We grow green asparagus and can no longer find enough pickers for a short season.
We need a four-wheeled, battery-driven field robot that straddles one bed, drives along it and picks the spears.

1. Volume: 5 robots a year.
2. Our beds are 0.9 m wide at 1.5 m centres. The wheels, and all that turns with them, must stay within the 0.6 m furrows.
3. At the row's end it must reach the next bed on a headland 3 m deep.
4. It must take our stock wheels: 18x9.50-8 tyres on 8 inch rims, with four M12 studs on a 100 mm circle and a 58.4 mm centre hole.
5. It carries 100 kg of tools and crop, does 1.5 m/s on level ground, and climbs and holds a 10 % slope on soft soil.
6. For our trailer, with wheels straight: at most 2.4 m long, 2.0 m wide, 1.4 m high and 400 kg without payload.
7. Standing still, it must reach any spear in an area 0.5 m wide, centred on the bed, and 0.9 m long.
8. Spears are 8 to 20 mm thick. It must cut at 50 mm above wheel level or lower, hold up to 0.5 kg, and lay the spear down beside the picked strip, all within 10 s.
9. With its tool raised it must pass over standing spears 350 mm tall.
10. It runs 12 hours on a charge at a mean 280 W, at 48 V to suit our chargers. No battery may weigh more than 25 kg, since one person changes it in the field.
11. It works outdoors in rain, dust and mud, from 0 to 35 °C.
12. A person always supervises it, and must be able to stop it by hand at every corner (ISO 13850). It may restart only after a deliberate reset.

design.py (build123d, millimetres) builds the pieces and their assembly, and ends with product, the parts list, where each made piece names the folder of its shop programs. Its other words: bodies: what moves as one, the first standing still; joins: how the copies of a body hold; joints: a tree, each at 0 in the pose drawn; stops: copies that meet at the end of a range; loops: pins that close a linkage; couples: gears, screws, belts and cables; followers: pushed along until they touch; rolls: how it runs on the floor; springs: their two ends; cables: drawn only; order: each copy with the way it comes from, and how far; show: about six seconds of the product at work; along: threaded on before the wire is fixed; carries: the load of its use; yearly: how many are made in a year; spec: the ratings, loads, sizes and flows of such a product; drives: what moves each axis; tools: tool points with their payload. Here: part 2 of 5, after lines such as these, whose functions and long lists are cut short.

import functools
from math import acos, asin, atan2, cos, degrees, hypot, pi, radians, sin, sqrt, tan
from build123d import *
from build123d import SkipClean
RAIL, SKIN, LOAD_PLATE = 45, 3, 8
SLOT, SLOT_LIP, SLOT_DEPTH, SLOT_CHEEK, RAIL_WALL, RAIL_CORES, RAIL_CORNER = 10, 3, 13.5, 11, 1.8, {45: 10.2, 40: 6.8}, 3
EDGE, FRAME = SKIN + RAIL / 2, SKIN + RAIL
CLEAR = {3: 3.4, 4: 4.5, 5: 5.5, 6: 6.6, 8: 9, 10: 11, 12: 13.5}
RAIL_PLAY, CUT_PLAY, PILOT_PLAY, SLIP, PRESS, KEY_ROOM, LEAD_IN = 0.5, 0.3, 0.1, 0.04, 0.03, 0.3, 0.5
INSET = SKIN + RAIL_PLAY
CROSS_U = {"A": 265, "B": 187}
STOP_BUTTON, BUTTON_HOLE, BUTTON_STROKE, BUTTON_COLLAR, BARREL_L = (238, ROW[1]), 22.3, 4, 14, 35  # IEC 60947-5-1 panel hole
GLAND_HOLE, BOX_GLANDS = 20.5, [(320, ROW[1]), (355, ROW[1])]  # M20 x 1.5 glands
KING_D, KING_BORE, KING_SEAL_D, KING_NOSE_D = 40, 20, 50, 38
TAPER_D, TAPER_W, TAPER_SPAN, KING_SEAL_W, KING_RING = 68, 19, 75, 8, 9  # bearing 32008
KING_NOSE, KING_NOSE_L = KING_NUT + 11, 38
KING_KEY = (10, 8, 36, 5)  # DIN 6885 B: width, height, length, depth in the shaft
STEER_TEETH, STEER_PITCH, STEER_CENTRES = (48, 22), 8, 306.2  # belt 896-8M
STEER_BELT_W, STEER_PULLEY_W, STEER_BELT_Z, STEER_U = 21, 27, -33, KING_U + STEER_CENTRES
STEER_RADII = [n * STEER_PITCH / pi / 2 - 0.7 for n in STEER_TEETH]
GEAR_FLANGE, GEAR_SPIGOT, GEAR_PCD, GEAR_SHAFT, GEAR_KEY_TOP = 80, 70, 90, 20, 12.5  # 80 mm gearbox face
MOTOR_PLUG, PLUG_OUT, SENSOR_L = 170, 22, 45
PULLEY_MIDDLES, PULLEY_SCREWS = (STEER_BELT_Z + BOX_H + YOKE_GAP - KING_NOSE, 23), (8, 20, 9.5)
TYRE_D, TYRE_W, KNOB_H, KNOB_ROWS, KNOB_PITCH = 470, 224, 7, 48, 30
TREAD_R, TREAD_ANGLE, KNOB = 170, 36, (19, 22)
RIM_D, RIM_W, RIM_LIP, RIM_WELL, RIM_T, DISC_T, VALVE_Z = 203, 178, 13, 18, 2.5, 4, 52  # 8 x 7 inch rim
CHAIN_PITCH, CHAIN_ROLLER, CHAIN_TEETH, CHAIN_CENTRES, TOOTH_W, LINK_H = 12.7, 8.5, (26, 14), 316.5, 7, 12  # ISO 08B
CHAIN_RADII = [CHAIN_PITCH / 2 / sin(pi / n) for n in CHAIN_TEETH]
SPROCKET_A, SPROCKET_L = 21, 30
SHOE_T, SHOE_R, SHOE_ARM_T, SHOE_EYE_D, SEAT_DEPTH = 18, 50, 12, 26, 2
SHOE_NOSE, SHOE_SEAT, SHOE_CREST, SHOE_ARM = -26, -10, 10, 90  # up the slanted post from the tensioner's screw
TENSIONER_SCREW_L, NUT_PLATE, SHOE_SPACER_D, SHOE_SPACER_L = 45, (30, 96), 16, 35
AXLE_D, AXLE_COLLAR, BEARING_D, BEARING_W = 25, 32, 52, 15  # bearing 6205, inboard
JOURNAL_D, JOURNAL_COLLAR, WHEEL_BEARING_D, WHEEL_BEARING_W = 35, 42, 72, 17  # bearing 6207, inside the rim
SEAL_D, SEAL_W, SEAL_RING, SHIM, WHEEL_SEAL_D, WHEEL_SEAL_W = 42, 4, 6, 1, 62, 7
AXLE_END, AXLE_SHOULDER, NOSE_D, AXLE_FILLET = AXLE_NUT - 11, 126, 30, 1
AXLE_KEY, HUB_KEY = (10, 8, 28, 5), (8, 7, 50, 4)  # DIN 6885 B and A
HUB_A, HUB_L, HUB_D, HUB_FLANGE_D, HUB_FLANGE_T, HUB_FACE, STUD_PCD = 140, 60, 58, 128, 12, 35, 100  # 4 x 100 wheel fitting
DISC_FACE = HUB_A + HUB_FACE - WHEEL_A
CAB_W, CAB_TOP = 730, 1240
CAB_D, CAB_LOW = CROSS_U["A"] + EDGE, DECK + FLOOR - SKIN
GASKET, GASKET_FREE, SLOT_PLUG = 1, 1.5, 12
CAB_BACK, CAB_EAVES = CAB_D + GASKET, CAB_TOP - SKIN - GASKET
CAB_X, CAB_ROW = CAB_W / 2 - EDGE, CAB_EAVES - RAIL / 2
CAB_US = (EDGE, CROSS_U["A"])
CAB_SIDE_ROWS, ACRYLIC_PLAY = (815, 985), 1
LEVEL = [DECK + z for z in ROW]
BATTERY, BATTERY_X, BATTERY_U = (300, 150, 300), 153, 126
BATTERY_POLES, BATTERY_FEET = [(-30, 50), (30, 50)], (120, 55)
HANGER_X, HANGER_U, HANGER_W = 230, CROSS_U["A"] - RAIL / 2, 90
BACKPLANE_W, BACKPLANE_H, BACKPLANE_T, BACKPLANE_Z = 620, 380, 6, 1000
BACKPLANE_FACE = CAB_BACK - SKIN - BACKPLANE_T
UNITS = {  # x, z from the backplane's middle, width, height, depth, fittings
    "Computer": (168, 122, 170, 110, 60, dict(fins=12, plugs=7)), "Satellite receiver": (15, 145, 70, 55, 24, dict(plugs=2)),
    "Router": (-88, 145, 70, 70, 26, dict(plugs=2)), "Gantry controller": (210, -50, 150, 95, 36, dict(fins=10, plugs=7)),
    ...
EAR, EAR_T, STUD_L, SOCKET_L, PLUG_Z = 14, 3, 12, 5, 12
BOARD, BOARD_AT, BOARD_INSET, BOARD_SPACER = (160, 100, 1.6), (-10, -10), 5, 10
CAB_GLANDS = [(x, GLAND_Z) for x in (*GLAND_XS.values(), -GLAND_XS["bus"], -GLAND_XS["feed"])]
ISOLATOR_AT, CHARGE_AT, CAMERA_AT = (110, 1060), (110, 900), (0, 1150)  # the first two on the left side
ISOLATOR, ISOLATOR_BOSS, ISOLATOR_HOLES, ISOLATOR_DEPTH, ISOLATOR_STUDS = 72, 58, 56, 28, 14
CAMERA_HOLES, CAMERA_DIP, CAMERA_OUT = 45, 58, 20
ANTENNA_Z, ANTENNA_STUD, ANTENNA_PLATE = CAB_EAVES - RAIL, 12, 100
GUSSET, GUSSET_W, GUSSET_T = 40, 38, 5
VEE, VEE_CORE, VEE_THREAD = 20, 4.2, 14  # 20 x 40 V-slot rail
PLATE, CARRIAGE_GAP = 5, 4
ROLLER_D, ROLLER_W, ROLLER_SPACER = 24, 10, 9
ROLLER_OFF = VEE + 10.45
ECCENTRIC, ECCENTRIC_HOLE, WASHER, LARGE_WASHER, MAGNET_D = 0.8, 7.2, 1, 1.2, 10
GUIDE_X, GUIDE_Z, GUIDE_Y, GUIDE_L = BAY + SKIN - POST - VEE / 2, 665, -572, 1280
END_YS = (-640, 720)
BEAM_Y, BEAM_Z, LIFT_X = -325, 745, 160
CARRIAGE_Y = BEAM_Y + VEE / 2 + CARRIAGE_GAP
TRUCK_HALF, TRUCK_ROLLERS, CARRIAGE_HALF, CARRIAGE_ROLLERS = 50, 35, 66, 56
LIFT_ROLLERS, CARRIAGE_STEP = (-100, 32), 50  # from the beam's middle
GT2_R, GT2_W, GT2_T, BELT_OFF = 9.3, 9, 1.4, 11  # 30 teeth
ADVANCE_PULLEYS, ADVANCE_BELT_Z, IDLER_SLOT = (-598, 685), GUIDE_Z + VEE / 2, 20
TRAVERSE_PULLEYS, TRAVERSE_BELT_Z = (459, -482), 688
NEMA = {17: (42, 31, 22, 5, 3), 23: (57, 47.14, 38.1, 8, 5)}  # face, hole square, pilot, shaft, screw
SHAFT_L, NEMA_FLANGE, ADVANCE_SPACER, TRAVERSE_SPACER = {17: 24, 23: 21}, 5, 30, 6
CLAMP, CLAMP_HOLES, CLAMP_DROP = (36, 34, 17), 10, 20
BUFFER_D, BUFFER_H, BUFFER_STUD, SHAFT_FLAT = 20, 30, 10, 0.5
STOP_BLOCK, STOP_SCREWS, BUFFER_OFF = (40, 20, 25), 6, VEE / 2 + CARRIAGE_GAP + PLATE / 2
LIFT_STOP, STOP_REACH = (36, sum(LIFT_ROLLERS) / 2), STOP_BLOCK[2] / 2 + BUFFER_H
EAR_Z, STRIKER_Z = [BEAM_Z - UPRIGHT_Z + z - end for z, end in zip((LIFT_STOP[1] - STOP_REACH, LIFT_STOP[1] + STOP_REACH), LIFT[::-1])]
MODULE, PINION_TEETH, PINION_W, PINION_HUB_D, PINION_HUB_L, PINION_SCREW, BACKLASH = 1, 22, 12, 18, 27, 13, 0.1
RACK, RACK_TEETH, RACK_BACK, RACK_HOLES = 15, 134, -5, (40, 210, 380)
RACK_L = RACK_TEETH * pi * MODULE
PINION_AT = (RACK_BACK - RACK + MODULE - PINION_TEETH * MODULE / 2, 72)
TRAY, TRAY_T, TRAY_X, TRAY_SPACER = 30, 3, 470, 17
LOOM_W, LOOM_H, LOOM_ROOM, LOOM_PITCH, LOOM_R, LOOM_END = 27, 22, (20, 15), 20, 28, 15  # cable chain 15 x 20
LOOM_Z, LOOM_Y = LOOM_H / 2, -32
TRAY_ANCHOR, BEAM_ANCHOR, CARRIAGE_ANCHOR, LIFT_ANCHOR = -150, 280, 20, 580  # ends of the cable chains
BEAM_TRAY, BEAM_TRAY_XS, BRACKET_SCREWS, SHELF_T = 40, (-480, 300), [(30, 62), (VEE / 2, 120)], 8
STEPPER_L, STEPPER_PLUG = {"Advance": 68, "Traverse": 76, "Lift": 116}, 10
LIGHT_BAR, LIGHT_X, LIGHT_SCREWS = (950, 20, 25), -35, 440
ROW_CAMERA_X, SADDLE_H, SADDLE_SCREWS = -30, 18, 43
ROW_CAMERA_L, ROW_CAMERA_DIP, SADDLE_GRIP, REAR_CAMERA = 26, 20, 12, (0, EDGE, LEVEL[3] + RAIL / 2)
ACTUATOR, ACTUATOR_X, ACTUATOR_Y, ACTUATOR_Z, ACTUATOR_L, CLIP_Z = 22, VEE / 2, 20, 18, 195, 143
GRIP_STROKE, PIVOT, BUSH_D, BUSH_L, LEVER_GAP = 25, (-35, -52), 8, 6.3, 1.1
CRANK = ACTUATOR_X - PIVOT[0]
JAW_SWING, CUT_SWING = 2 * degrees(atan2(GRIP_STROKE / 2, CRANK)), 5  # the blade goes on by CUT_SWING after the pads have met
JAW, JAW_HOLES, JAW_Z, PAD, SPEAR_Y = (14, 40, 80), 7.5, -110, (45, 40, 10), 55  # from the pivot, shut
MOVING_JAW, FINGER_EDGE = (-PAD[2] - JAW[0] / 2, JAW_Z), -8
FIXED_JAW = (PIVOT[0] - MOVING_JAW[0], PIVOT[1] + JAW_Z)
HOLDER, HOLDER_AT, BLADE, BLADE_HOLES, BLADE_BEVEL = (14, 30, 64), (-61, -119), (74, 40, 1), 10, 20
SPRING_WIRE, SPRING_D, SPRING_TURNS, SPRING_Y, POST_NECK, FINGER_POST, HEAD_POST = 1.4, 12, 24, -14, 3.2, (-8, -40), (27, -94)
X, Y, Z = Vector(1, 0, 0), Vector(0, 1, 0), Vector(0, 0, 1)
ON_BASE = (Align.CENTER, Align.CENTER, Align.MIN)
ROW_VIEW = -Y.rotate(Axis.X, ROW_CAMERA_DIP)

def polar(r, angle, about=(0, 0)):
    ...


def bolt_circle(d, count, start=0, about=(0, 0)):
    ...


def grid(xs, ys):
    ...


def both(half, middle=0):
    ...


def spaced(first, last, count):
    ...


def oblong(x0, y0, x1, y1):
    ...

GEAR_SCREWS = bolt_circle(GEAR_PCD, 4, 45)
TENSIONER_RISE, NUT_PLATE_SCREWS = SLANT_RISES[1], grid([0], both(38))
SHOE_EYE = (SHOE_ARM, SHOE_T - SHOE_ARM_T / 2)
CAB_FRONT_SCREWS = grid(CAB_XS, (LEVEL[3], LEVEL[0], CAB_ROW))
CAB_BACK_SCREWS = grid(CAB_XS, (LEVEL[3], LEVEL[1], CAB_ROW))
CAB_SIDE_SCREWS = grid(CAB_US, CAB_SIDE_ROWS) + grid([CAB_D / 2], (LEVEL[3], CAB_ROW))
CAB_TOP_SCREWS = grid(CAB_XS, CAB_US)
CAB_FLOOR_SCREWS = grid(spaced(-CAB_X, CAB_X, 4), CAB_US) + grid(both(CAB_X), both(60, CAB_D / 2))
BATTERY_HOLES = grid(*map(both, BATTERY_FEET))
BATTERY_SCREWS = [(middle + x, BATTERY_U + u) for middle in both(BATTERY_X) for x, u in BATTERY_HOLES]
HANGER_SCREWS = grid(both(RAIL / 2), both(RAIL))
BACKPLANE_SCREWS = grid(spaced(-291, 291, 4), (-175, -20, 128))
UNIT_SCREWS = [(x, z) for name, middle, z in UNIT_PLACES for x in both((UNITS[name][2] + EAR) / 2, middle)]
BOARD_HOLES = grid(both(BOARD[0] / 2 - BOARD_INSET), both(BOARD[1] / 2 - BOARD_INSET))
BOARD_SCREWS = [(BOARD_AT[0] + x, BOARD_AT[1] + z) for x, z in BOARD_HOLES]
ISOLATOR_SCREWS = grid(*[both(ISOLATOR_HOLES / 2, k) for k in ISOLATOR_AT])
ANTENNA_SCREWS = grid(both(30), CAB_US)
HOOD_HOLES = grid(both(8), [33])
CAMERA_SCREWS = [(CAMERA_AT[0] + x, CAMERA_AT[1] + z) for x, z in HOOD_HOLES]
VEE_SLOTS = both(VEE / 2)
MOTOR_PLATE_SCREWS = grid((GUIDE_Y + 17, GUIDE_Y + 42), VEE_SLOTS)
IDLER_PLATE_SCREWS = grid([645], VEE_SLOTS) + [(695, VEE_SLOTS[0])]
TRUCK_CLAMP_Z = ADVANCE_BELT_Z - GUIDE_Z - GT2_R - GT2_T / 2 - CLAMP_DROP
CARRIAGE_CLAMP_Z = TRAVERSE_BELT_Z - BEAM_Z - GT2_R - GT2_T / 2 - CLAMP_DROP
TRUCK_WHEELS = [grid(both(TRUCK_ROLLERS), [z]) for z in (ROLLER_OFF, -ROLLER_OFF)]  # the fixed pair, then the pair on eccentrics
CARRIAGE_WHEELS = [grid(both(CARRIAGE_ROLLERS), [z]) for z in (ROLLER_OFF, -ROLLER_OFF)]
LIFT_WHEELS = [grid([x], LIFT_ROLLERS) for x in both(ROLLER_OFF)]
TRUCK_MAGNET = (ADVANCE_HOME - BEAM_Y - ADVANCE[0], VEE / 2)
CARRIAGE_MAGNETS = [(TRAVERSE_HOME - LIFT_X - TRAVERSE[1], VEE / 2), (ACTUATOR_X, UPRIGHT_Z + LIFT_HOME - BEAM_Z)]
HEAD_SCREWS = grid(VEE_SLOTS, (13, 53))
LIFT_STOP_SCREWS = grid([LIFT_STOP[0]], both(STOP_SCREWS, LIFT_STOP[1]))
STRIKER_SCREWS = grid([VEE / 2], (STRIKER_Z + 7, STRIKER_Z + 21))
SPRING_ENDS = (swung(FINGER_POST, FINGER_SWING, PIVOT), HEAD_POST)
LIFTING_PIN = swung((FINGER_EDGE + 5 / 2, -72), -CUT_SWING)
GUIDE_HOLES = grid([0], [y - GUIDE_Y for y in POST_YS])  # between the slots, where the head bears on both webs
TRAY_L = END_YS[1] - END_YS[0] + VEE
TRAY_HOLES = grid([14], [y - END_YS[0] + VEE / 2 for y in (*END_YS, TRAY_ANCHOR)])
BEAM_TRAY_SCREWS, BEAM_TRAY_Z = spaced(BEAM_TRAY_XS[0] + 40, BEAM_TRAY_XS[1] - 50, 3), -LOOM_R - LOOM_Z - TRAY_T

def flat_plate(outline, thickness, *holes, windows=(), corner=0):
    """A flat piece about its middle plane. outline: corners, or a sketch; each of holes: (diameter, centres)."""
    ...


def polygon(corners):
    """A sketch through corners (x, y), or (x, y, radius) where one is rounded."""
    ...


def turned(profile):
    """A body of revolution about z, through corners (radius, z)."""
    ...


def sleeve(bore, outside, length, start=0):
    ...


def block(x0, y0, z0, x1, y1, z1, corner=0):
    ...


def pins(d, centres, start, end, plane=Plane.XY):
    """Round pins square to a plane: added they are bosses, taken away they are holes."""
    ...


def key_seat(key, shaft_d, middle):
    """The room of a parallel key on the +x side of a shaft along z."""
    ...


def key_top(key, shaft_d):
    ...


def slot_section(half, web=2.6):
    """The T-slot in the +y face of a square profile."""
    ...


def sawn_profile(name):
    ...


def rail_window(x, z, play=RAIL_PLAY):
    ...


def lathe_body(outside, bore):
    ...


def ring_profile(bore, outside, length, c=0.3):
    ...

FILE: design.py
def make_seal_ring():
    return lathe_body(*ring_profile(AXLE_D + PILOT_PLAY, AXLE_COLLAR, SEAL_RING))


def hub_profile():
    body, flange, back, c = HUB_D / 2, HUB_FLANGE_D / 2, HUB_FACE - HUB_FLANGE_T, 1
    outside = [(body - c, 0), (body, c), (body, back), (flange - c, back), (flange, back + c), (flange, HUB_FACE - c), (flange - c, HUB_FACE),
               (body, HUB_FACE), (body, HUB_L - c), (body - c, HUB_L)]
    return outside, ring_profile(NOSE_D, HUB_D, HUB_L, AXLE_FILLET)[1]


def make_hub():
    with BuildPart() as hub:
        add(lathe_body(*hub_profile()))
        add(block(0, -HUB_KEY[0] / 2, 0, key_top(HUB_KEY, NOSE_D) + KEY_ROOM, HUB_KEY[0] / 2, HUB_L), mode=Mode.SUBTRACT)
        with Locations(*bolt_circle(STUD_PCD, 4, 45)):
            Hole(12 / 2)
    return hub.part


def make_chain_tensioner():
    """A shoe on an arm between the leg's plates, drawn for a new chain. Its pivot takes the chain's drag, and its sloped seat comes square
    to the screw near the end of the take-up. The screw is turned through the hole of the leg strip's middle screw"""
    back = SHOE_T - SHOE_ARM_T
    with BuildPart() as shoe:
        with BuildSketch():
            with Locations((SHOE_CREST, SHOE_T - SHOE_R)):
                Circle(SHOE_R)
            add(polygon([(SHOE_NOSE, 0), (SHOE_SEAT, 0), (SHOE_CREST, back), (SHOE_CREST, SHOE_R), (SHOE_NOSE, SHOE_R)]), mode=Mode.INTERSECT)
            add(polygon(oblong(SHOE_CREST, back, SHOE_ARM, SHOE_T)))
            with Locations(SHOE_EYE):
                Circle(SHOE_EYE_D / 2)
                Circle((SHOE_SPACER_D + RAIL_PLAY) / 2, mode=Mode.SUBTRACT)
        extrude(amount=RAIL / 2 - CUT_PLAY, both=True)
    return shoe.part


def make_tensioner_plate():
    """The nut of the tensioner's screw, on the slanted post's inner face"""
    width, length = NUT_PLATE
    return flat_plate(oblong(-width / 2, -length / 2, width / 2, length / 2), LOAD_PLATE, (8, [(0, 0)]), (CLEAR[8], NUT_PLATE_SCREWS), corner=3)


# ---------------------------------------------------------------- cabinet
def make_cabinet_rail():
    return sawn_profile("Cabinet rail")


def make_cabinet_tie():
    return sawn_profile("Cabinet tie")


def make_cabinet_front_post():
    return sawn_profile("Cabinet front post")


def make_cabinet_rear_post():
    return sawn_profile("Cabinet rear post")


CAB_FACE = oblong(-CAB_W / 2, CAB_LOW, CAB_W / 2, CAB_EAVES)


def make_cabinet_front():
    return flat_plate(CAB_FACE, SKIN, (CLEAR[8] + ACRYLIC_PLAY, CAB_FRONT_SCREWS))


def make_cabinet_back():
    """Of aluminium: the cabinet is closed, and the backplane sheds its heat through this wall"""
    return flat_plate(CAB_FACE, SKIN, (CLEAR[8], CAB_BACK_SCREWS), (GLAND_HOLE, CAB_GLANDS),
                      (CLEAR[4], CAMERA_SCREWS + [(x, BACKPLANE_Z + z) for x, z in BACKPLANE_SCREWS]))


def gasket(low, high, rows, screws):
    """Self-adhesive closed-cell foam under a panel. It covers the frame and the sides' edges, and hugs each screw"""
    inner, outer = CAB_X - RAIL / 2, CAB_W / 2 - RAIL_PLAY
    windows = [oblong(-inner, first + RAIL / 2, inner, second - RAIL / 2) for first, second in zip(rows, rows[1:])]
    return flat_plate(oblong(-outer, low + RAIL_PLAY, outer, high - RAIL_PLAY), GASKET_FREE, (8, screws), windows=windows)


def make_front_gasket():
    return gasket(CAB_LOW, CAB_EAVES + RAIL_PLAY, (LEVEL[3], LEVEL[0], CAB_ROW), CAB_FRONT_SCREWS)


def make_back_gasket():
    return gasket(CAB_LOW, CAB_EAVES + RAIL_PLAY, (LEVEL[3], LEVEL[1], CAB_ROW), CAB_BACK_SCREWS)


def make_top_gasket():
    return gasket(-GASKET, CAB_BACK, CAB_US, CAB_TOP_SCREWS)


def make_slot_plug():
    """Stops a rail's slot where the rail passes the cabinet's side"""
    return flat_plate(slot_section(RAIL / 2), SLOT_PLUG)


def side_windows(play):
    return [oblong(0, LEVEL[0] - RAIL / 2 - play, FRAME + play, LEVEL[0] + RAIL / 2 + play), oblong(0, CAB_LOW, FRAME + play, LEVEL[3] + RAIL / 2 + play),
            rail_window(CROSS_U["A"], LEVEL[1], play)]


def side_panel(*holes):
    return flat_plate(oblong(SKIN, CAB_LOW, CAB_D - SKIN, CAB_EAVES), SKIN, (CLEAR[8] + ACRYLIC_PLAY, CAB_SIDE_SCREWS),
                      (CLEAR[12] + ACRYLIC_PLAY, grid(CAB_US, [CAB_ROW])), *holes, windows=side_windows(RAIL_PLAY + ACRYLIC_PLAY))


def make_cabinet_side():
    return side_panel()


def make_switch_panel():
    """The cabinet's left side, of aluminium because it takes the isolator's torque and the charge plug's pull"""
    return side_panel((ISOLATOR_BOSS + RAIL_PLAY, [ISOLATOR_AT]), (CLEAR[4], ISOLATOR_SCREWS), (BUTTON_HOLE, [CHARGE_AT]))


def make_window_seal(lowest=False):
    """A foam strip, as it is squeezed between a rail and the notch in a cabinet side"""
    half, outer = RAIL / 2, RAIL / 2 + RAIL_PLAY + ACRYLIC_PLAY
    with BuildPart() as strip:
        add(block(RAIL_CORNER / 2 - half, RAIL_CORNER / 2 - half if lowest else -outer, -SKIN / 2, outer, outer, SKIN / 2))
        add(block(-half, -half, -SKIN, half, half, SKIN, corner=RAIL_CORNER), mode=Mode.SUBTRACT)
    return strip.part


def make_cabinet_top():
    return flat_plate(oblong(-CAB_W / 2, -GASKET, CAB_W / 2, CAB_BACK), SKIN, (CLEAR[8] + ACRYLIC_PLAY, CAB_TOP_SCREWS), corner=1)


def make_cabinet_floor():
    drains = (3, grid(both(CAB_X - RAIL), [HANGER_U - RAIL / 2]))
    return flat_plate(oblong(INSET - CAB_W / 2, INSET, CAB_W / 2 - INSET, CAB_D - INSET), SKIN, (CLEAR[8], CAB_FLOOR_SCREWS + BATTERY_SCREWS), drains, corner=2)


def make_floor_hanger():
    return flat_plate(oblong(-HANGER_W / 2, -1.4 * RAIL, HANGER_W / 2, 1.4 * RAIL), SKIN, (CLEAR[8], HANGER_SCREWS), corner=5)


def backplane_threads():
    return UNIT_SCREWS + BACKPLANE_SCREWS + [(x, z - BACKPLANE_Z) for x, z in CAMERA_SCREWS]


def make_backplane():
    x, z = BACKPLANE_W / 2, BACKPLANE_H / 2
    side = [(x, -z), (x, z - GUSSET), (x - GUSSET, z)]
    return flat_plate(side + [(-x, z) for x, z in reversed(side)], BACKPLANE_T, (4, backplane_threads()), (3, BOARD_SCREWS), corner=5)


def make_antenna_plate():
    """The satellite antenna's level ground plane. The antenna sees the sky through the acrylic top"""
    return flat_plate(oblong(-ANTENNA_PLATE / 2, 2 * SKIN, ANTENNA_PLATE / 2, BACKPLANE_FACE - SKIN), SKIN, (CLEAR[8], ANTENNA_SCREWS),
                      (GLAND_HOLE, [(0, CAB_D / 2)]), corner=5)


def make_camera_hood():
    """Aims the depth camera down at the middle of the bay"""
    tip = polar(CAMERA_OUT + 15, 90 - CAMERA_DIP)
    with BuildPart() as hood:
        extrude(Plane.YZ * polygon([(0, 0), tip, polar(PLATE, 180 - CAMERA_DIP, tip), (0, PLATE / sin(radians(CAMERA_DIP)))]), 30, both=True)
        add(block(-15, 0, PLATE, 15, PLATE, 41))
        add(pins(CLEAR[4], HOOD_HOLES, -PLATE, 0, Plane.XZ), mode=Mode.SUBTRACT)
        add(pins(CLEAR[4], grid(both(CAMERA_HOLES / 2), [CAMERA_OUT]), -1, PLATE + 1, Plane.XY.rotated((90 - CAMERA_DIP, 0, 0))), mode=Mode.SUBTRACT)
    return hood.part


def make_safety_board():
    length, width, thickness = BOARD
    with BuildPart() as board:
        Box(length, width, thickness, align=ON_BASE)
        with Locations(*BOARD_HOLES):
            Hole(3.2 / 2)
    return board.part


# ---------------------------------------------------------------- gantry and head
def make_gantry_post():
    return sawn_profile("Gantry post")


def make_guide_rail():
    with BuildPart() as rail:
        add(sawn_profile("Guide rail"))
        add(pins(CLEAR[5], GUIDE_HOLES, -VEE, VEE, Plane.XZ), mode=Mode.SUBTRACT)
    return rail.part


def make_gantry_end_rail():
    return sawn_profile("Gantry end rail")


def make_beam():
    return sawn_profile("Beam")


def make_lift_upright():
    return sawn_profile("Lift upright")


def angle_section(leg):
    return polygon([(0, 0), (leg, 0), (leg, TRAY_T), (TRAY_T, TRAY_T), (TRAY_T, leg), (0, leg)])


def make_chain_tray():
    with BuildPart() as tray:
        extrude(angle_section(TRAY), TRAY_L)
        add(pins(CLEAR[5], TRAY_HOLES, -TRAY_T, 0, Plane.XZ), mode=Mode.SUBTRACT)
    return tray.part


def beam_tray_holes():
    """Those for the beam's slot, and that for the cable chain's end."""
    right = BEAM_TRAY_XS[1]
    return [(-VEE / 2 - BEAM_TRAY_Z, right - x) for x in BEAM_TRAY_SCREWS], [(-VEE / 2 - LOOM_Y, right - BEAM_ANCHOR)]


def make_beam_tray():
    """The traverse's cable chain lies on it, in front of the beam"""
    upright, lying = beam_tray_holes()
    with BuildPart() as tray:
        extrude(angle_section(BEAM_TRAY), BEAM_TRAY_XS[1] - BEAM_TRAY_XS[0])
        add(pins(CLEAR[5], upright, 0, TRAY_T, Plane.YZ), mode=Mode.SUBTRACT)
        add(pins(CLEAR[5], lying, -TRAY_T, 0, Plane.XZ), mode=Mode.SUBTRACT)
    return tray.part


def make_chain_bracket():
    """On the carriage, it holds the ends of two cable chains, each in its own bending plane"""
    face, low, (left, right), top = CARRIAGE_Y - BEAM_Y, LOOM_R + LOOM_Z, both(19, CARRIAGE_ANCHOR), BRACKET_SCREWS[1][1] + LOOM_END
    front = LOOM_Y - LOOM_W / 2
    with BuildPart() as bracket:
        extrude(Plane.YZ.offset(left) * polygon([(face, low), (face, top), (face - PLATE, top), (face - PLATE, low + SHELF_T, 6),
                                                 (front, low + SHELF_T, 2), (front, low)]), right - left)
        add(pins(CLEAR[5], BRACKET_SCREWS, -face, 0, Plane.XZ), mode=Mode.SUBTRACT)
        add(pins(CLEAR[5], [(CARRIAGE_ANCHOR, LOOM_Y)], low, low + SHELF_T), mode=Mode.SUBTRACT)
    return bracket.part


def buffer_block(holes):
    width, height, length = STOP_BLOCK
    with BuildPart() as stop:
        add(block(-VEE / 2, 0, 0, width - VEE / 2, height, length))
        with Locations((BUFFER_OFF, height / 2)):
            Hole(6 / 2)
        add(holes, mode=Mode.SUBTRACT)
    return stop.part


def make_stop_block():
    """On a rail's narrow face, it holds a buffer end-on in the way of a carriage plate"""
    return buffer_block(pins(CLEAR[5], grid([0], both(STOP_SCREWS, STOP_BLOCK[2] / 2)), -STOP_BLOCK[1], 0, Plane.XZ))


def make_lift_stop_block():
    """On the carriage plate, it holds the lift's two buffers back to back"""
    centres = grid([STOP_BLOCK[1] / 2], both(STOP_SCREWS, STOP_BLOCK[2] / 2))
    return buffer_block([pins(d, centres, -VEE / 2, depth - VEE / 2, Plane.YZ) for d, depth in ((5, VEE_THREAD), (VEE_CORE, VEE_THREAD + 2))])


def make_lift_striker():
    """Meets the upper buffer at the foot of the lift's stroke"""
    tip = LIFT_STOP[0] + BUFFER_D / 2
    return flat_plate([(0, STRIKER_Z), (tip, STRIKER_Z), (tip, STRIKER_Z + 12), (VEE, STRIKER_Z + 28), (0, STRIKER_Z + 28)], PLATE, (CLEAR[5], STRIKER_SCREWS), corner=3)


def nema_screws(size, at):
    return grid(both(NEMA[size][1] / 2, at[0]), both(NEMA[size][1] / 2, at[1]))


def nema_holes(size, at):
    """Pilot and tapped holes for a NEMA face."""
    return (NEMA[size][2] + CUT_PLAY, [at]), (NEMA[size][4], nema_screws(size, at))


def make_advance_motor_plate():
    return flat_plate(oblong(END_YS[0] - VEE / 2, -VEE, GUIDE_Y + 52, 34), PLATE, (CLEAR[5], MOTOR_PLATE_SCREWS + grid([END_YS[0]], VEE_SLOTS)),
                      (CLEAR[3], nema_screws(17, (ADVANCE_PULLEYS[0], VEE / 2))), corner=3)


def make_advance_idler_plate():
    """The idler's bolt slides in the slot to tension the belt."""
    (y0, y1), (z0, z1) = both(IDLER_SLOT / 2, ADVANCE_PULLEYS[1]), both(CLEAR[5] / 2, VEE / 2)
    return flat_plate(oblong(632, -VEE, END_YS[1] + VEE / 2, VEE), PLATE, (CLEAR[5], IDLER_PLATE_SCREWS + grid([END_YS[1]], VEE_SLOTS)),
                      windows=[[(*p, 2) for p in oblong(y0, z0, y1, z1)]], corner=3)


def wheel_holes(wheels, along):
    fixed, adjustable = wheels
    return (CLEAR[5], fixed), (ECCENTRIC_HOLE, [polar(ECCENTRIC, along, p) for p in adjustable])


def make_truck_plate():
    low, beam = ROLLER_OFF + 10, BEAM_Z - GUIDE_Z
    side = [(TRUCK_HALF, -low), (TRUCK_HALF, low), (VEE, beam + VEE)]
    holes = grid([0], both(VEE / 2, beam)) + grid(both(CLAMP_HOLES), [TRUCK_CLAMP_Z])
    return flat_plate(side + [(-y, z) for y, z in reversed(side)], PLATE, (CLEAR[5], holes), *wheel_holes(TRUCK_WHEELS, 0),
                      (MAGNET_D + 0.2, [TRUCK_MAGNET]), corner=5)


def make_traverse_motor_plate():
    drop = TRAVERSE_BELT_Z - BEAM_Z
    return flat_plate(oblong(-31, drop - 31, 31, VEE), PLATE, (CLEAR[5], grid(both(18), VEE_SLOTS)), *nema_holes(23, (0, drop)), corner=3)


def make_traverse_idler_plate():
    drop = TRAVERSE_BELT_Z - BEAM_Z
    return flat_plate(oblong(-12, drop - 12, 12, VEE), PLATE, (CLEAR[5], grid([0], (*VEE_SLOTS, drop))), corner=3)


def make_carriage_plate():
    half, low, top, (x, z) = CARRIAGE_HALF, LIFT_ROLLERS[0] - 12, PINION_AT[1] + 31, BRACKET_SCREWS[1]
    outline = [(-half, low), (half, low), (half, CARRIAGE_STEP), (x + 10, z + 10), (x - 10, z + 10), (x - 20, top), (-half, top)]
    return flat_plate(outline, PLATE, (CLEAR[5], grid(both(CLAMP_HOLES), [CARRIAGE_CLAMP_Z]) + LIFT_STOP_SCREWS), *wheel_holes(CARRIAGE_WHEELS, 0),
                      *wheel_holes(LIFT_WHEELS, 90), (5, BRACKET_SCREWS), (MAGNET_D + 0.2, CARRIAGE_MAGNETS), *nema_holes(23, PINION_AT), corner=3)


def make_belt_clamp():
    """Both ends of a GT2 belt push sideways into its slit, whose ribs stand between the belt's teeth"""
    length, height, depth = CLAMP
    with BuildPart() as clamp:
        add(block(-length / 2, -7, 0, length / 2, height - 7, depth, corner=2))
        add(block(-length, CLAMP_DROP - GT2_T / 2, BELT_OFF - GT2_W / 2, length, CLAMP_DROP + GT2_T / 2, depth), mode=Mode.SUBTRACT)
        with Locations((0, CLAMP_DROP + GT2_T / 2, 0)):
            with GridLocations(2, 0, length // 2, 1):
                Box(0.9, 1.2, depth, align=ON_BASE)
        with Locations(*grid(both(CLAMP_HOLES), [0])):
            Hole(CLEAR[5] / 2)
    return clamp.part


def pinion_profile():
    hub, tip, top = PINION_HUB_D / 2, MODULE * (PINION_TEETH / 2 + 1), PINION_HUB_L + PINION_W
    return [(hub - LEAD_IN, 0), (hub, LEAD_IN), (hub, PINION_HUB_L), (tip, PINION_HUB_L), (tip, top)], [(NEMA[23][3] / 2, 0), (NEMA[23][3] / 2, top)]


def make_lift_pinion():
    pitch = MODULE * PINION_TEETH / 2
    base, root, beyond = pitch * cos(radians(20)), pitch - 1.25 * MODULE, pitch + 1.1 * MODULE

    def flank(r, side):
        roll = acos(min(base / r, 1))
        half_gap = (pi * MODULE / 2 + BACKLASH) / 2 / pitch + tan(roll) - roll - tan(radians(20)) + radians(20)
        return polar(r, side * degrees(half_gap))

    with BuildSketch() as gap:
        with BuildLine():
            for side in (-1, 1):
                Spline(*[flank(r, side) for r in spaced(base, beyond, 5)])
            Polyline(flank(base, 1), flank(root, 1), flank(root, -1), flank(base, -1))
            Line(flank(beyond, -1), flank(beyond, 1))
        make_face()
    with BuildPart() as pinion:
        add(lathe_body(*pinion_profile()))
        with BuildSketch(Plane.XY.offset(PINION_HUB_L)):
            with PolarLocations(0, PINION_TEETH, 180 / PINION_TEETH):
                add(gap.sketch)
        extrude(amount=PINION_W, dir=Z, mode=Mode.SUBTRACT)
        add(pins(4, [(0, PINION_SCREW)], 0, PINION_HUB_D, Plane.YZ), mode=Mode.SUBTRACT)
    return pinion.part


def make_head_plate():
    """Its upper ear meets the lift's lower buffer, and its lower ear anchors the finger's spring"""
    (x, z), (post_x, post_z), tip = FIXED_JAW, HEAD_POST, LIFT_STOP[0] + BUFFER_D / 2
    outline = [(-VEE, 68), (VEE, 68), (VEE, EAR_Z), (tip, EAR_Z), (tip, EAR_Z - 14), (VEE, 0), (VEE, post_z + 24), (post_x + 9, post_z + 6), (post_x + 9, post_z - 8),
               (x + 10, post_z - 16), (x + 10, z - 16), (x - 10, z - 16), (x - 12, -85), (PIVOT[0] - 13, -70), (PIVOT[0] - 13, -30), (-VEE, 0)]
    return flat_plate(outline, PLATE, (CLEAR[5], HEAD_SCREWS + grid([x], both(JAW_HOLES, z)) + [PIVOT]), (5, [HEAD_POST]), corner=4)


def make_finger():
    """Carries the moving jaw. Its spring shuts it on the spear with 11 N before the blade arrives"""
    x, z = MOVING_JAW
    outline = [(-11, 11), (11, 11), (3, -45), (FINGER_EDGE, -58), (FINGER_EDGE, z - 16), (x - 9, z - 16), (x - 9, z + 20)]
    return flat_plate(outline, PLATE, (BUSH_D, [(0, 0)]), (CLEAR[5], grid([x], both(JAW_HOLES, z))), (5, [FINGER_POST]), corner=4)


def make_jaw_lever():
    """A bell crank, as it stands when shut. Its pivot lies over the spear, so the blade moves edge first.
    The actuator's pin runs in its slot, and a second pin draws the finger open"""
    (x, z), half = HOLDER_AT, HOLDER[0] / 2
    outline = [(-12, 11), (CRANK + 12, 24), (CRANK + 15, 2), (12, -18), (9, -82), (x + 15, -76), (x + half, z + 14), (x + half, z - 15), (x - half, z - 15),
               (x - half, z + 19), (x + 3, -62)]
    with BuildPart() as lever:
        add(flat_plate(outline, PLATE, (BUSH_D, [(0, 0)]), (CLEAR[5], grid([x], both(JAW_HOLES, z))), (5, [LIFTING_PIN]), corner=4))
        with BuildSketch():
            with Locations(polar(CRANK, JAW_SWING / 2)):
                SlotOverall(11, 5 + CUT_PLAY, rotation=JAW_SWING / 2)
        extrude(amount=PLATE, both=True, mode=Mode.SUBTRACT)
    return lever.part


def bush_profile():
    seat, top = (BUSH_D - 0.06) / 2, BUSH_L
    return [(7, 0), (7, 1), (seat, 1), (seat, top - 0.3), (seat - 0.3, top)], [(2.6, 0), (2.6, top)]


def make_pivot_bush():
    return lathe_body(*bush_profile())


def jaw_block(width, height, length):
    with BuildPart() as jaw:
        add(block(-width / 2, -height / 2, 0, width / 2, height / 2, length, corner=1))
        add(pins(6, grid([0], both(JAW_HOLES)), 0, 12), mode=Mode.SUBTRACT)  # M5 heat-set inserts
    return jaw.part


def make_jaw():
    return jaw_block(*JAW)


def make_blade_holder():
    middle, under = SPEAR_Y - 2 * PLATE - LEVER_GAP, HOLDER[1] / 2
    with BuildPart() as holder:
        add(jaw_block(*HOLDER))
        add(pins(2.3, grid([0], both(BLADE_HOLES, middle)), under - 11, under, Plane.XZ), mode=Mode.SUBTRACT)
    return holder.part


def make_jaw_pad():
    """Closed-cell EPDM foam, which yields to spears of 8 to 20 mm"""
    length, width, thickness = PAD
    return flat_plate(oblong(-length / 2, -width / 2, length / 2, width / 2), thickness, corner=3)


def make_blade():
    reach, width, thickness = BLADE
    with BuildPart() as blade:
        extrude(Plane.XZ * polygon([(0, 0), (reach, 0), (reach - thickness / tan(radians(BLADE_BEVEL)), thickness), (0, thickness)]), width / 2, both=True)
        with Locations(*grid([HOLDER[0] / 2], both(BLADE_HOLES))):
            Hole(CLEAR[3] / 2)
    return blade.part


def make_actuator_clip():
    half = ACTUATOR / 2
    with BuildPart() as clip:
        with BuildSketch():
            add(polygon([(-VEE - 7, 0), (half + 3, 0), (half + 3, ACTUATOR_Y + half + 3, 3), (-half - 3, ACTUATOR_Y + half + 3, 3), (-half - 3, PLATE), (-VEE - 7, PLATE)]))
            with Locations((0, ACTUATOR_Y)):
                Rectangle(ACTUATOR + CUT_PLAY, ACTUATOR + CUT_PLAY, mode=Mode.SUBTRACT)
        extrude(amount=6, both=True)
        add(pins(CLEAR[5], [(-VEE, 0)], -PLATE, 0, Plane.XZ), mode=Mode.SUBTRACT)
    return clip.part


def make_camera_saddle():
    """Holds a round row camera on a rail, aimed down along the row."""
    side = [(52, 0), (52, PLATE), (34, PLATE), (13, SADDLE_H + 15, 10)]
    with BuildPart() as saddle:
        extrude(Plane.XZ * polygon(side + [(-p[0], *p[1:]) for p in reversed(side)]), VEE / 2, both=True)
        for d, start, end in ((GLAND_HOLE, -VEE, VEE), (25, SADDLE_GRIP / 2, VEE), (31, -VEE, -SADDLE_GRIP / 2)):
            add(pins(d, [(0, 0)], start, end, Plane((0, 0, SADDLE_H), X, ROW_VIEW)), mode=Mode.SUBTRACT)
        with Locations(*grid(both(SADDLE_SCREWS), [0])):
            Hole(CLEAR[5] / 2)
    return saddle.part


# ---------------------------------------------------------------- standard parts
def hexagon(flats, start, end):
    with BuildPart() as prism:
        with BuildSketch(Plane.XY.offset(start)):
            RegularPolygon(flats / 2, 6, major_radius=False)
        extrude(amount=end - start)
    return prism.part


def shank(d, length):
    return [(0, -length), (0.42 * d, -length), (d / 2, 0.08 * d - length)]


def make_button_screw(d, length):
    head, high, key = {3: (5.7, 1.65, 2), 4: (7.6, 2.2, 2.5), 5: (9.5, 2.75, 3), 8: (14, 4.4, 5), 10: (17.5, 5.5, 6), 12: (21, 6.6, 8)}[d]
    with BuildPart() as screw:
        with BuildSketch(Plane.XZ):
            with BuildLine():
                Polyline((0.62 * key, high), (0, high), *shank(d, length), (d / 2, 0), (head / 2, 0))
                RadiusArc((head / 2, 0), (0.62 * key, high), -0.45 * head)
            make_face()
        revolve(axis=Axis.Z)
        add(hexagon(key, 0.4 * high, high), mode=Mode.SUBTRACT)
    return screw.part


def socket_screw(profile, key, start, end):
    with BuildPart() as screw:
        add(turned(profile))
        add(hexagon(key, start, end), mode=Mode.SUBTRACT)
    return screw.part


def make_cap_screw(d, length):
    head, key = {3: (5.5, 2.5), 4: (7, 3), 5: (8.5, 4), 6: (10, 5), 8: (13, 6)}[d]
    return socket_screw(shank(d, length) + [(d / 2, 0), (head / 2, 0), (head / 2, d), (0, d)], key, 0.45 * d, d)


def make_countersunk_screw(d, length):
    return socket_screw(shank(d, length) + [(d / 2, -0.62 * d), (1.12 * d, 0), (0, 0)], 5, -0.44 * d, 0)


def make_set_screw(d, length):
    return socket_screw(shank(d, length) + [(d / 2, 0), (0, 0)], d / 2, -0.39 * d, 0)


def make_tapping_screw(d, length):
    return socket_screw([(0, -length), (0.1 * d, -length), (d / 2, 0.8 * d - length), (d / 2, 0), (2.75, 0), (2.75, 1.4), (1.8, 2.4), (0, 2.4)], 2, 1, 2.4)


def make_wheel_stud():
    with BuildPart() as bolt:
        add(turned(shank(12, 30) + [(6, 0), (0, 0)]))
        add(hexagon(18, 0, 7.5))
    return bolt.part


def make_nut(d, flats, high, collar=0):
    with BuildPart() as nut:
        add(hexagon(flats, 0, high))
        if collar:
            Cylinder(0.45 * flats, high + collar, align=ON_BASE)
        Hole(d / 2)
    return nut.part


def make_pin(d, start, end):
    return turned([(0, start), (d / 2 - 0.5, start), (d / 2, start + 0.5), (d / 2, end - 0.5), (d / 2 - 0.5, end), (0, end)])

def make_grooved_pin():
    """The swell of the three grooves, over one half, is drawn as a plain step"""
    return turned([(0, 0), (2, 0), (2.5, 0.5), (2.5, 10), (2.54, 10.5), (2.54, 20), (0, 20)])


def make_slot_nut(d, slot, length):
    """z = 0 is the rail's face; the slot runs along x."""
    side = {10: [(4.8, -0.5), (4.8, -SLOT_LIP), (8.5, -SLOT_LIP), (8.5, -7), (7, -8.5)], 6: [(2.95, -0.8), (2.95, -1.8), (5.2, -1.8), (5.2, -2.7), (3.1, -4.8)]}[slot]
    with BuildPart() as nut:
        extrude(Plane.YZ * polygon(side + [(-y, z) for y, z in reversed(side)]), length / 2, both=True)
        Hole(d / 2)
        if slot == SLOT:  # a sprung ball bears on the slot's floor and keeps the nut at its station; drawn as a pin
            add(pins(3, [(length / 2 - 2.5, 0)], -SLOT_DEPTH, -SLOT_LIP))
    return nut.part


def make_grease_nipple():
    with BuildPart() as nipple:
        add(turned(shank(6, 5.5) + [(3, 3), (2.2, 5.5), (3.25, 7.5), (2, 10), (0, 10)]))
        add(hexagon(7, 0, 3))
    return nipple.part


def make_locknut(d, outside, width):
    with BuildPart() as nut:
        add(turned([(d / 2, 0), (outside / 2 - 3, 0), (outside / 2, 1.5), (outside / 2, width), (d / 2, width)]))
        with PolarLocations(outside / 2, 4):
            Box(4, 5, 3 * width, mode=Mode.SUBTRACT)
    return nut.part


def make_gusset():
    with BuildPart() as gusset:
        extrude(Plane.XZ * polygon([(0, 0), (GUSSET, 0), (GUSSET, GUSSET_T), (GUSSET_T, GUSSET), (0, GUSSET)]), GUSSET_W / 2, both=True)
        add(block(GUSSET_T, 3 - GUSSET_W / 2, GUSSET_T, GUSSET, GUSSET_W / 2 - 3, GUSSET), mode=Mode.SUBTRACT)
        add(pins(CLEAR[8], [(RAIL / 2, 0)], 0, GUSSET_T), mode=Mode.SUBTRACT)
        add(pins(CLEAR[8], [(0, RAIL / 2)], 0, GUSSET_T, Plane.YZ), mode=Mode.SUBTRACT)
    return gusset.part


def make_taper_bearing(ring):
    """Bearing 32008, with the cone's back face at z = 0; rollers and cage count as part of the cone"""
    if ring == "cone":
        return turned([(KING_D / 2, 0), (27, 0), (27, 1), (32.5, 2), (32.5, 4.5), (29, TAPER_W - 1), (24, TAPER_W - 1), (24, TAPER_W), (KING_D / 2, TAPER_W)])
    return turned([(32.55, 4.5), (TAPER_D / 2, 4.5), (TAPER_D / 2, TAPER_W), (28.8, TAPER_W)])


# ---------------------------------------------------------------- bought drive parts and wheels
def make_gearmotor(motor, length):
    """Planetary gearbox, motor and encoder cap behind the face at z = 0; the angled plug stands on +x."""
    half = GEAR_FLANGE / 2
    with BuildPart() as case:
        add(turned([(0, 3), (GEAR_SPIGOT / 2 - 0.03, 3), (GEAR_SPIGOT / 2 - 0.03, -1), (half - 2, -1), (half - 2, -90), (motor / 2 - 3, -90), (motor / 2 - 3, -length), (0, -length)]))
        add(block(-half, -half, -14, half, half, 0, corner=8))
        add(block(-half, -half, -100, half, half, -85, corner=8))
        add(block(-motor / 2, -motor / 2, 35 - length, motor / 2, motor / 2, -100, corner=14))
        add(block(0, -11, -MOTOR_PLUG - 32, motor / 2 + PLUG_OUT + 10, 11, -MOTOR_PLUG - 10, corner=4))
        add(pins(18, [(motor / 2 + PLUG_OUT, 0)], -MOTOR_PLUG - 10, -MOTOR_PLUG))
        add(pins(6, GEAR_SCREWS, -14, 0), mode=Mode.SUBTRACT)
        add(pins(GEAR_SHAFT + PILOT_PLAY, [(0, 0)], -40, 3), mode=Mode.SUBTRACT)
    return case.part


def make_gearmotor_shaft():
    with BuildPart() as shaft:
        add(make_pin(GEAR_SHAFT, -39.9, 40))
        add(key_seat((6, 6, 28, 3.5), GEAR_SHAFT, 23))
    return shaft.part


def keyed_bore(d, width, top, length, screw_at=None):
    """A bore with its keyway on +x and, over the key, a tapped hole for an M6 set screw."""
    with BuildPart() as bore:
        Cylinder(d / 2, length, align=ON_BASE)
        add(block(0, -width / 2, 0, top + KEY_ROOM, width / 2, length))
        if screw_at:
            add(pins(6, [(0, screw_at)], 0, 32, Plane.YZ))
    return bore.part


def make_sprocket(which):
    """0: on the axle; 1: on the gearbox. The teeth stand at the z = 0 end of the hub."""
    teeth, pitch = CHAIN_TEETH[which], CHAIN_RADII[which]
    with BuildSketch() as gap:
        Circle(CHAIN_ROLLER / 2 + 0.05)
        add(polygon([(-2, -3.8), (8, -9), (8, 9), (-2, 3.8)]))
    with BuildPart() as sprocket:
        with BuildSketch(Plane.XY.offset(1)):
            Circle(pitch + 2.4)
            with PolarLocations(pitch, teeth, 180 * (1 - which)):
                add(gap.sketch, mode=Mode.SUBTRACT)
        extrude(amount=TOOTH_W)
        if which:
            Cylinder(19, 26, align=ON_BASE)
            add(keyed_bore(GEAR_SHAFT + SLIP, 6, GEAR_KEY_TOP, 26, 19), mode=Mode.SUBTRACT)
        else:
            Cylinder(30, SPROCKET_L, align=ON_BASE)
            add(keyed_bore(JOURNAL_D + SLIP, AXLE_KEY[0], key_top(AXLE_KEY, JOURNAL_D), SPROCKET_L), mode=Mode.SUBTRACT)
    return sprocket.part


def belt_loop(radii, centres, inside, thickness, start, width):
    """A band round two wheels, at the origin and at x = centres."""
    wrap = degrees(acos((radii[0] - radii[1]) / centres))
    with BuildPart() as band:
        with BuildSketch(Plane.XY.offset(start)):
            for grow, mode in ((inside + thickness, Mode.ADD), (inside, Mode.SUBTRACT)):
                first = [polar(radii[0] + grow, angle) for angle in (wrap, 180, -wrap)]
                second = [polar(radii[1] + grow, angle, (centres, 0)) for angle in (-wrap, 0, wrap)]
                with BuildLine():
                    ThreePointArc(*first)
                    Line(first[2], second[0])
                    ThreePointArc(*second)
                    Line(second[2], first[0])
                make_face(mode=mode)
        extrude(amount=width)
    return band.part


def make_drive_chain():
    big = [p for p in bolt_circle(2 * CHAIN_RADII[0], CHAIN_TEETH[0], 180) if p[0] < CHAIN_PITCH]
    small = [p for p in bolt_circle(2 * CHAIN_RADII[1], CHAIN_TEETH[1], 0, (CHAIN_CENTRES, 0)) if p[0] > CHAIN_CENTRES]
    (x0, y0), (x1, y1) = max(big), min(small)
    count = round((x1 - x0) / CHAIN_PITCH) + 1
    strands = [(x, side * y) for x, y in list(zip(spaced(x0, x1, count), spaced(abs(y0), abs(y1), count)))[1:-1] for side in (-1, 1)]
    with BuildPart() as chain:
        add(pins(CHAIN_ROLLER, big + small + strands, -5, 5))
        for start in (-7, 4):
            add(belt_loop(CHAIN_RADII, CHAIN_CENTRES, -LINK_H / 2, LINK_H, start, 3))
    return chain.part


def make_steering_pulley(which):
    """0: on the kingpin, dished to give the drive cable room; 1: on the gearbox, with flanges."""
    r, half = STEER_RADII[which], STEER_PULLEY_W / 2
    low, high = both(half, PULLEY_MIDDLES[which])
    with BuildPart() as pulley:
        if which:
            add(turned([(0, 0), (18, 0), (18, low - 1.5), (r + 4, low - 1.5), (r + 4, low), (r, low), (r, high), (r + 4, high), (r + 4, high + 1.5), (0, high + 1.5)]))
            add(keyed_bore(GEAR_SHAFT + SLIP, 6, GEAR_KEY_TOP, high + 2, PULLEY_SCREWS[1]), mode=Mode.SUBTRACT)
        else:
            add(turned([(0, 0), (30, 0), (30, low), (r, low), (r, high), (r - 9, high), (r - 9, low + 8), (30, low + 8), (30, KING_NOSE_L), (0, KING_NOSE_L)]))
            add(keyed_bore(KING_NOSE_D, KING_KEY[0], key_top(KING_KEY, KING_NOSE_D), KING_NOSE_L, PULLEY_SCREWS[0]), mode=Mode.SUBTRACT)
        add(pins(5.2, bolt_circle(2 * r - 1.6, STEER_TEETH[which], 180 / STEER_TEETH[which]), low, high), mode=Mode.SUBTRACT)
    return pulley.part


def make_tyre():
    """A hollow carcass with staggered rows of dimpled knobs; its axis is z."""
    crown, wall, bead, seat, side = TYRE_D / 2 - KNOB_H, 7, RIM_W / 2, RIM_D / 2, TYRE_W / 2
    arc_centre = (crown - TREAD_R, 0)

    def section(inset, foot):
        shoulder = polar(TREAD_R - inset, TREAD_ANGLE, arc_centre)
        flank = [shoulder, (0.72 * crown, side - inset), (seat + RIM_LIP + 1, bead - inset)]
        with BuildSketch() as shape:
            with BuildLine():
                ThreePointArc((shoulder[0], -shoulder[1]), (crown - inset, 0), shoulder)
                for hand in (-1, 1):
                    ThreePointArc(*[(r, hand * z) for r, z in flank])
                Polyline(flank[2], (foot, bead - inset), (foot, inset - bead), (flank[2][0], inset - bead))
            make_face()
        return Plane.XZ * shape.sketch

    with BuildPart() as knob:
        with BuildSketch(Plane.YZ.offset(TREAD_R - 3)):
            Rectangle(*KNOB)
        extrude(amount=KNOB_H + 2.9, taper=8)
        with Locations((TREAD_R + KNOB_H, 0, 0)):
            Box(5, 9, 7, mode=Mode.SUBTRACT)
    step = degrees(KNOB_PITCH / TREAD_R)
    places = [Rot(Z=360 * (row + 0.5) / KNOB_ROWS) * Pos(arc_centre) * Rot(Y=step * k)
              for row in range(KNOB_ROWS) for k in (spaced(-3, 3, 7) if row % 2 else spaced(-2.5, 2.5, 6))]
    with BuildPart() as tyre:
        revolve(section(0, seat), Axis.Z)
        revolve(section(wall, seat - 1), Axis.Z, mode=Mode.SUBTRACT)
    with SkipClean():
        return tyre.part + [place * knob.part for place in places]


def make_rim():
    """A pressed steel rim with a drop centre; the disc's hub face lies at z = DISC_FACE."""
    seat, half, t = RIM_D / 2, RIM_W / 2, RIM_T
    air = [(seat - RIM_WELL, 28), (seat - 5, 40), (seat - 5, 62), (seat, 68), (seat, half), (seat + RIM_LIP, half, 5), (seat + RIM_LIP, half + 9)]
    seen = [(seat + RIM_LIP - t, half + 9), (seat + RIM_LIP - t, half + t, 2.5), (seat - t, half + t, 4), (seat - t, 69), (seat - 5 - t, 63), (seat - 5 - t, 41), (seat - RIM_WELL - t, 29)]
    with BuildPart() as rim:
        add(turned(air + seen + [(p[0], -p[1], *p[2:]) for p in reversed(air + seen)]))
        add(turned([(HUB_D / 2 + 0.2, DISC_FACE), (68, DISC_FACE), (seat - RIM_WELL - 1, DISC_FACE + 14), (seat - RIM_WELL - 1, DISC_FACE + 20),
                    (66, DISC_FACE + DISC_T), (HUB_D / 2 + 0.2, DISC_FACE + DISC_T)]))
        add(pins(13, bolt_circle(STUD_PCD, 4, 45), DISC_FACE, DISC_FACE + DISC_T), mode=Mode.SUBTRACT)
        add(pins(11.3, [(0, VALVE_Z)], seat - 12, seat, Plane.YZ), mode=Mode.SUBTRACT)
    return rim.part


def make_tyre_valve():
    """z points out of the rim's hole; the stem leans toward the wheel's open side, +x."""
    with BuildPart() as valve:
        add(turned([(0, -6), (7.5, -6), (7.5, -RIM_T), (5.65, -RIM_T), (5.65, 0.4), (7.5, 0.4), (6, 9), (0, 9)]))
        add(Pos(0, 0, 6) * Rot(Y=55) * turned([(0, 0), (4, 0), (3.5, 20), (5, 20), (5, 31), (0, 31)]))
    return valve.part


def make_stepper(size, length):
    face, _, pilot, shaft, screw = NEMA[size]
    with BuildPart() as case:
        add(block(-face / 2, -face / 2, -9, face / 2, face / 2, 0, corner=3))
        add(block(-face / 2, -face / 2, 12 - length, face / 2, face / 2, -9, corner=face / 4))
        add(block(-face / 2, -face / 2, -length, face / 2, face / 2, 12 - length, corner=3))
        if size == 23:  # plain holes in the flange, with the corners behind it open for the screws
            with Locations(*on_z(-length, grid(both(face / 2), both(face / 2)))):
                Box(20, 20, length - NEMA_FLANGE, align=ON_BASE, mode=Mode.SUBTRACT)
        add(block(0, -8, 1 - length, face / 2 + STEPPER_PLUG, 8, 11 - length))
        Cylinder(pilot / 2, 1.6, align=ON_BASE)
        add(pins(screw if size == 17 else screw + 0.2, nema_screws(size, (0, 0)), -7, 0), mode=Mode.SUBTRACT)
        add(pins(shaft + PILOT_PLAY, [(0, 0)], -25, 2), mode=Mode.SUBTRACT)
    return case.part


def make_stepper_shaft(size):
    d, length = NEMA[size][3], SHAFT_L[size]
    with BuildPart() as shaft:
        add(make_pin(d - 0.02, -24.9, length))
        add(block(d / 2 - SHAFT_FLAT, -d, 3, d, d, length), mode=Mode.SUBTRACT)
    return shaft.part


def make_belt_pulley(bore, hub=0):
    """GT2, 30 teeth, about the belt's middle; the hub lies toward +z. The teeth are left plain"""
    half = GT2_W / 2 + 0.5
    with BuildPart() as pulley:
        add(turned([(bore / 2, -half - 1), (GT2_R + 2.5, -half - 1), (GT2_R + 2.5, -half), (GT2_R, -half), (GT2_R, half), (GT2_R + 2.5, half), (GT2_R + 2.5, half + 1), (bore / 2, half + 1)]))
        if hub:
            add(sleeve(bore, 18, hub, half + 1))
            add(pins(4, [(0, PULLEY_SCREWS[2])], 0, 10, Plane.YZ), mode=Mode.SUBTRACT)
    return pulley.part


def make_gantry_belt(pulleys):
    return belt_loop((GT2_R, GT2_R), abs(pulleys[1] - pulleys[0]), 0, GT2_T, -GT2_W / 2, GT2_W)


def make_buffer():
    return turned(shank(6, BUFFER_STUD) + [(3, 0), (BUFFER_D / 2, 0), (BUFFER_D / 2, BUFFER_H), (0, BUFFER_H)])


def make_spring_post(neck):
    """Its groove, neck above the plate, takes the spring's hook."""
    with BuildPart() as post:
        add(turned(shank(5, PLATE - 0.5) + [(2.5, neck - 1), (POST_NECK / 2, neck - 1), (POST_NECK / 2, neck + 1), (3, neck + 1), (3, neck + 2.5), (0, neck + 2.5)]))
        add(hexagon(7, 0, neck - 3))
    return post.part


def make_finger_spring():
    """As it is stretched with the jaws open, from a post at z = 0 to the other."""
    span, r = (Vector(SPRING_ENDS[1]) - Vector(SPRING_ENDS[0])).length, (SPRING_D - SPRING_WIRE) / 2
    eye = r - (SPRING_WIRE + POST_NECK) / 2
    body = span - 2 * (eye + r + 1)
    coil = Helix(body / SPRING_TURNS, body, r, (0, 0, eye + r + 1)).rotate(Axis.Z, 90)
    with BuildLine() as hook:
        ThreePointArc((-r, 0, eye), (0, 0, eye - r), (r, 0, eye))
        Spline((r, 0, eye), coil @ 0, tangents=(Z, coil % 0))
    ends = [*hook.edges(), *hook.line.rotate(Axis((0, 0, span / 2), Y), 180).edges()]
    with BuildPart() as spring:
        with BuildSketch(Plane((-r, 0, eye), z_dir=-Z)):
            Circle(SPRING_WIRE / 2)
        sweep(path=Wire([*ends, *coil.edges()]))
    return spring.part


def make_eccentric_spacer():
    """About its bolt; a spanner turns it in the plate to press the V-wheel onto the rail."""
    with BuildPart() as spacer:
        with Locations((ECCENTRIC, 0)):
            add(hexagon(10, 0, ROLLER_SPACER))
        add(pins(ECCENTRIC_HOLE - PILOT_PLAY, [(ECCENTRIC, 0)], -2.5, 0))
        Hole(5.05 / 2)
    return spacer.part


def make_vee_wheel():
    r, half = ROLLER_D / 2, ROLLER_W / 2
    return turned([(2.55, -half), (r - 2, -half), (r, 2 - half), (r, half - 2), (r - 2, half), (2.55, half)])


def make_chain_end(links=0):
    """The end bracket of a cable chain, with so many links lying straight along x."""
    half, (room_w, room_h), length = LOOM_W / 2, LOOM_ROOM, LOOM_END + links * LOOM_PITCH
    with BuildPart() as chain:
        add(block(-LOOM_END, -half, 0, length, half, LOOM_H))
        add(block(-LOOM_END, -room_w / 2, PLATE, length, room_w / 2, PLATE + room_h), mode=Mode.SUBTRACT)
        with Locations((0, 0, LOOM_H)):
            CounterBoreHole(CLEAR[5] / 2, 5.2, LOOM_H - PLATE)
        if links:
            with Locations(*[(LOOM_END + k * LOOM_PITCH, 0, LOOM_Z) for k in range(links)]):
                Box(LOOM_PITCH / 2, room_w, LOOM_H, mode=Mode.SUBTRACT)
                with Locations((0, 0, LOOM_Z), (0, 0, -LOOM_Z)):
                    Box(3, LOOM_W, 10, mode=Mode.SUBTRACT)
    return chain.part


# ---------------------------------------------------------------- bought electrics
def make_flanged_unit(width, height, depth, fins=0, studs=0, plugs=0):
    """A cased unit with a screw ear at each end; its plugs face -y and its studs +z."""
    with BuildPart() as unit:
        add(block(-width / 2, -height / 2, 0, width / 2, height / 2, depth, corner=3))
        add(block(-width / 2 - EAR, -10, 0, width / 2 + EAR, 10, EAR_T, corner=3))
        add(pins(CLEAR[4], grid(both((width + EAR) / 2), [0]), 0, EAR_T), mode=Mode.SUBTRACT)
        if fins:
            with Locations(*[(x, 0, depth) for x in spaced(10 - width / 2, width / 2 - 10, fins)]):
                Box(6, height, 14, mode=Mode.SUBTRACT)
        if studs:
            add(pins(8, grid(spaced(12 - width / 2, width / 2 - 12, studs), [0]), depth, depth + STUD_L))
        if plugs:
            with Locations(*[(x, -height / 2, PLUG_Z) for x in spaced(15 - width / 2, width / 2 - 15, plugs)]):
                Box(14, 2 * SOCKET_L, 12)
    return unit.part


def make_unit(name):
    return make_flanged_unit(*UNITS[name][2:5], **UNITS[name][5])


def make_battery():
    length, width, height = BATTERY
    with BuildPart() as pack:
        add(block(-length / 2, -width / 2, 0, length / 2, width / 2, height, corner=6))
        add(pins(16, BATTERY_POLES, height, height + STUD_L))
        add(pins(8, BATTERY_HOLES, 0, 12), mode=Mode.SUBTRACT)
        add(block(-55, -20, height, 55, 20, height + 7, corner=12))
        add(block(-48, -13, height, 48, 13, height + 7, corner=6), mode=Mode.SUBTRACT)
    return pack.part


def make_panel_part(thread, reach, *front):
    """A part for a round panel hole: the steps (diameter, height) in front of the panel at z = 0, and the threaded barrel behind it."""
    profile, z = [(0, -reach), (thread / 2, -reach), (thread / 2, 0)], 0
    for d, height in front:
        profile += [(d / 2, z), (d / 2, z + height)]
        z += height
    return turned(profile + [(0, z)])


def make_stop_button():
    with BuildPart() as body:
        add(make_panel_part(22, BARREL_L, (30, BUTTON_COLLAR)))
        add(pins(18.1, [(0, 0)], -BUTTON_STROKE, BUTTON_COLLAR), mode=Mode.SUBTRACT)
    return body.part


def make_stop_mushroom():
    neck = BUTTON_COLLAR + BUTTON_STROKE
    return turned([(0, 0), (9, 0), (9, neck), (15, neck), (15, neck + 7), (20, neck + 7), (20, neck + 24, 4), (0, neck + 25)])


def make_isolator():
    """Its flange lies behind the panel, whose inner face is z = 0."""
    half = ISOLATOR / 2
    with BuildPart() as switch:
        add(make_panel_part(52, ISOLATOR_DEPTH, (ISOLATOR_BOSS, 8), (40, 6)))
        add(block(-half, -half, -PLATE, half, half, 0, corner=6))
        add(block(-25, -5, 14, 25, 5, 30, corner=3))
        add(pins(10, grid([0], both(ISOLATOR_STUDS)), -ISOLATOR_DEPTH - STUD_L, -ISOLATOR_DEPTH))
        add(pins(CLEAR[4], grid(both(ISOLATOR_HOLES / 2), both(ISOLATOR_HOLES / 2)), -PLATE, 0), mode=Mode.SUBTRACT)
    return switch.part


def make_cable_gland():
    with BuildPart() as gland:
        add(turned([(0, -11), (10, -11), (10, 0), (11, 0), (11, 23, 5), (0, 23)]))
        add(hexagon(24, 0, 5))
        add(hexagon(24, 9, 17))
        Hole(7)
    return gland.part


def make_depth_camera():
    with BuildPart() as camera:
        add(block(-45, -12.5, 0, 45, 12.5, 25, corner=10))
        add(pins(4, grid(both(CAMERA_HOLES / 2), [0]), 0, 8), mode=Mode.SUBTRACT)
        add(pins(11, grid((-30, -8, 12, 30), [0]), 24, 25), mode=Mode.SUBTRACT)
    return camera.part


def make_light_bar():
    length, width, height = LIGHT_BAR
    with BuildPart() as lamp:
        extrude(Plane.YZ * polygon([(-width / 2, 0), (width / 2, 0), (width / 2, height, 4), (-width / 2, height, 4)]), length / 2, both=True)
        with Locations(*[(x, 0, height) for x in both(LIGHT_SCREWS)]):
            CounterBoreHole(CLEAR[5] / 2, 5.5, height - PLATE)
    return lamp.part


def make_lift_rack():
    """Its back lies at x = 0, its teeth point to -x and it runs along z."""
    pitch, slope, line = pi * MODULE, tan(radians(20)), MODULE - RACK
    half = pitch / 4 - BACKLASH / 2
    tooth = [(line + 1.25 * MODULE, -half - 1.25 * MODULE * slope), (-RACK, -half + MODULE * slope)]
    tooth += [(x, -z) for x, z in reversed(tooth)]
    teeth = [(x, z + (k + 0.5) * pitch) for k in range(RACK_TEETH) for x, z in tooth]
    with BuildPart() as rack:
        extrude(Plane.XZ * polygon([(0, 0), (tooth[0][0], 0), *teeth, (tooth[0][0], RACK_L), (0, RACK_L)]), RACK, dir=Y)
        add(pins(CLEAR[5], grid([-VEE / 2 - RACK_BACK], RACK_HOLES), -RACK, 0, Plane.XZ), mode=Mode.SUBTRACT)
    return rack.part
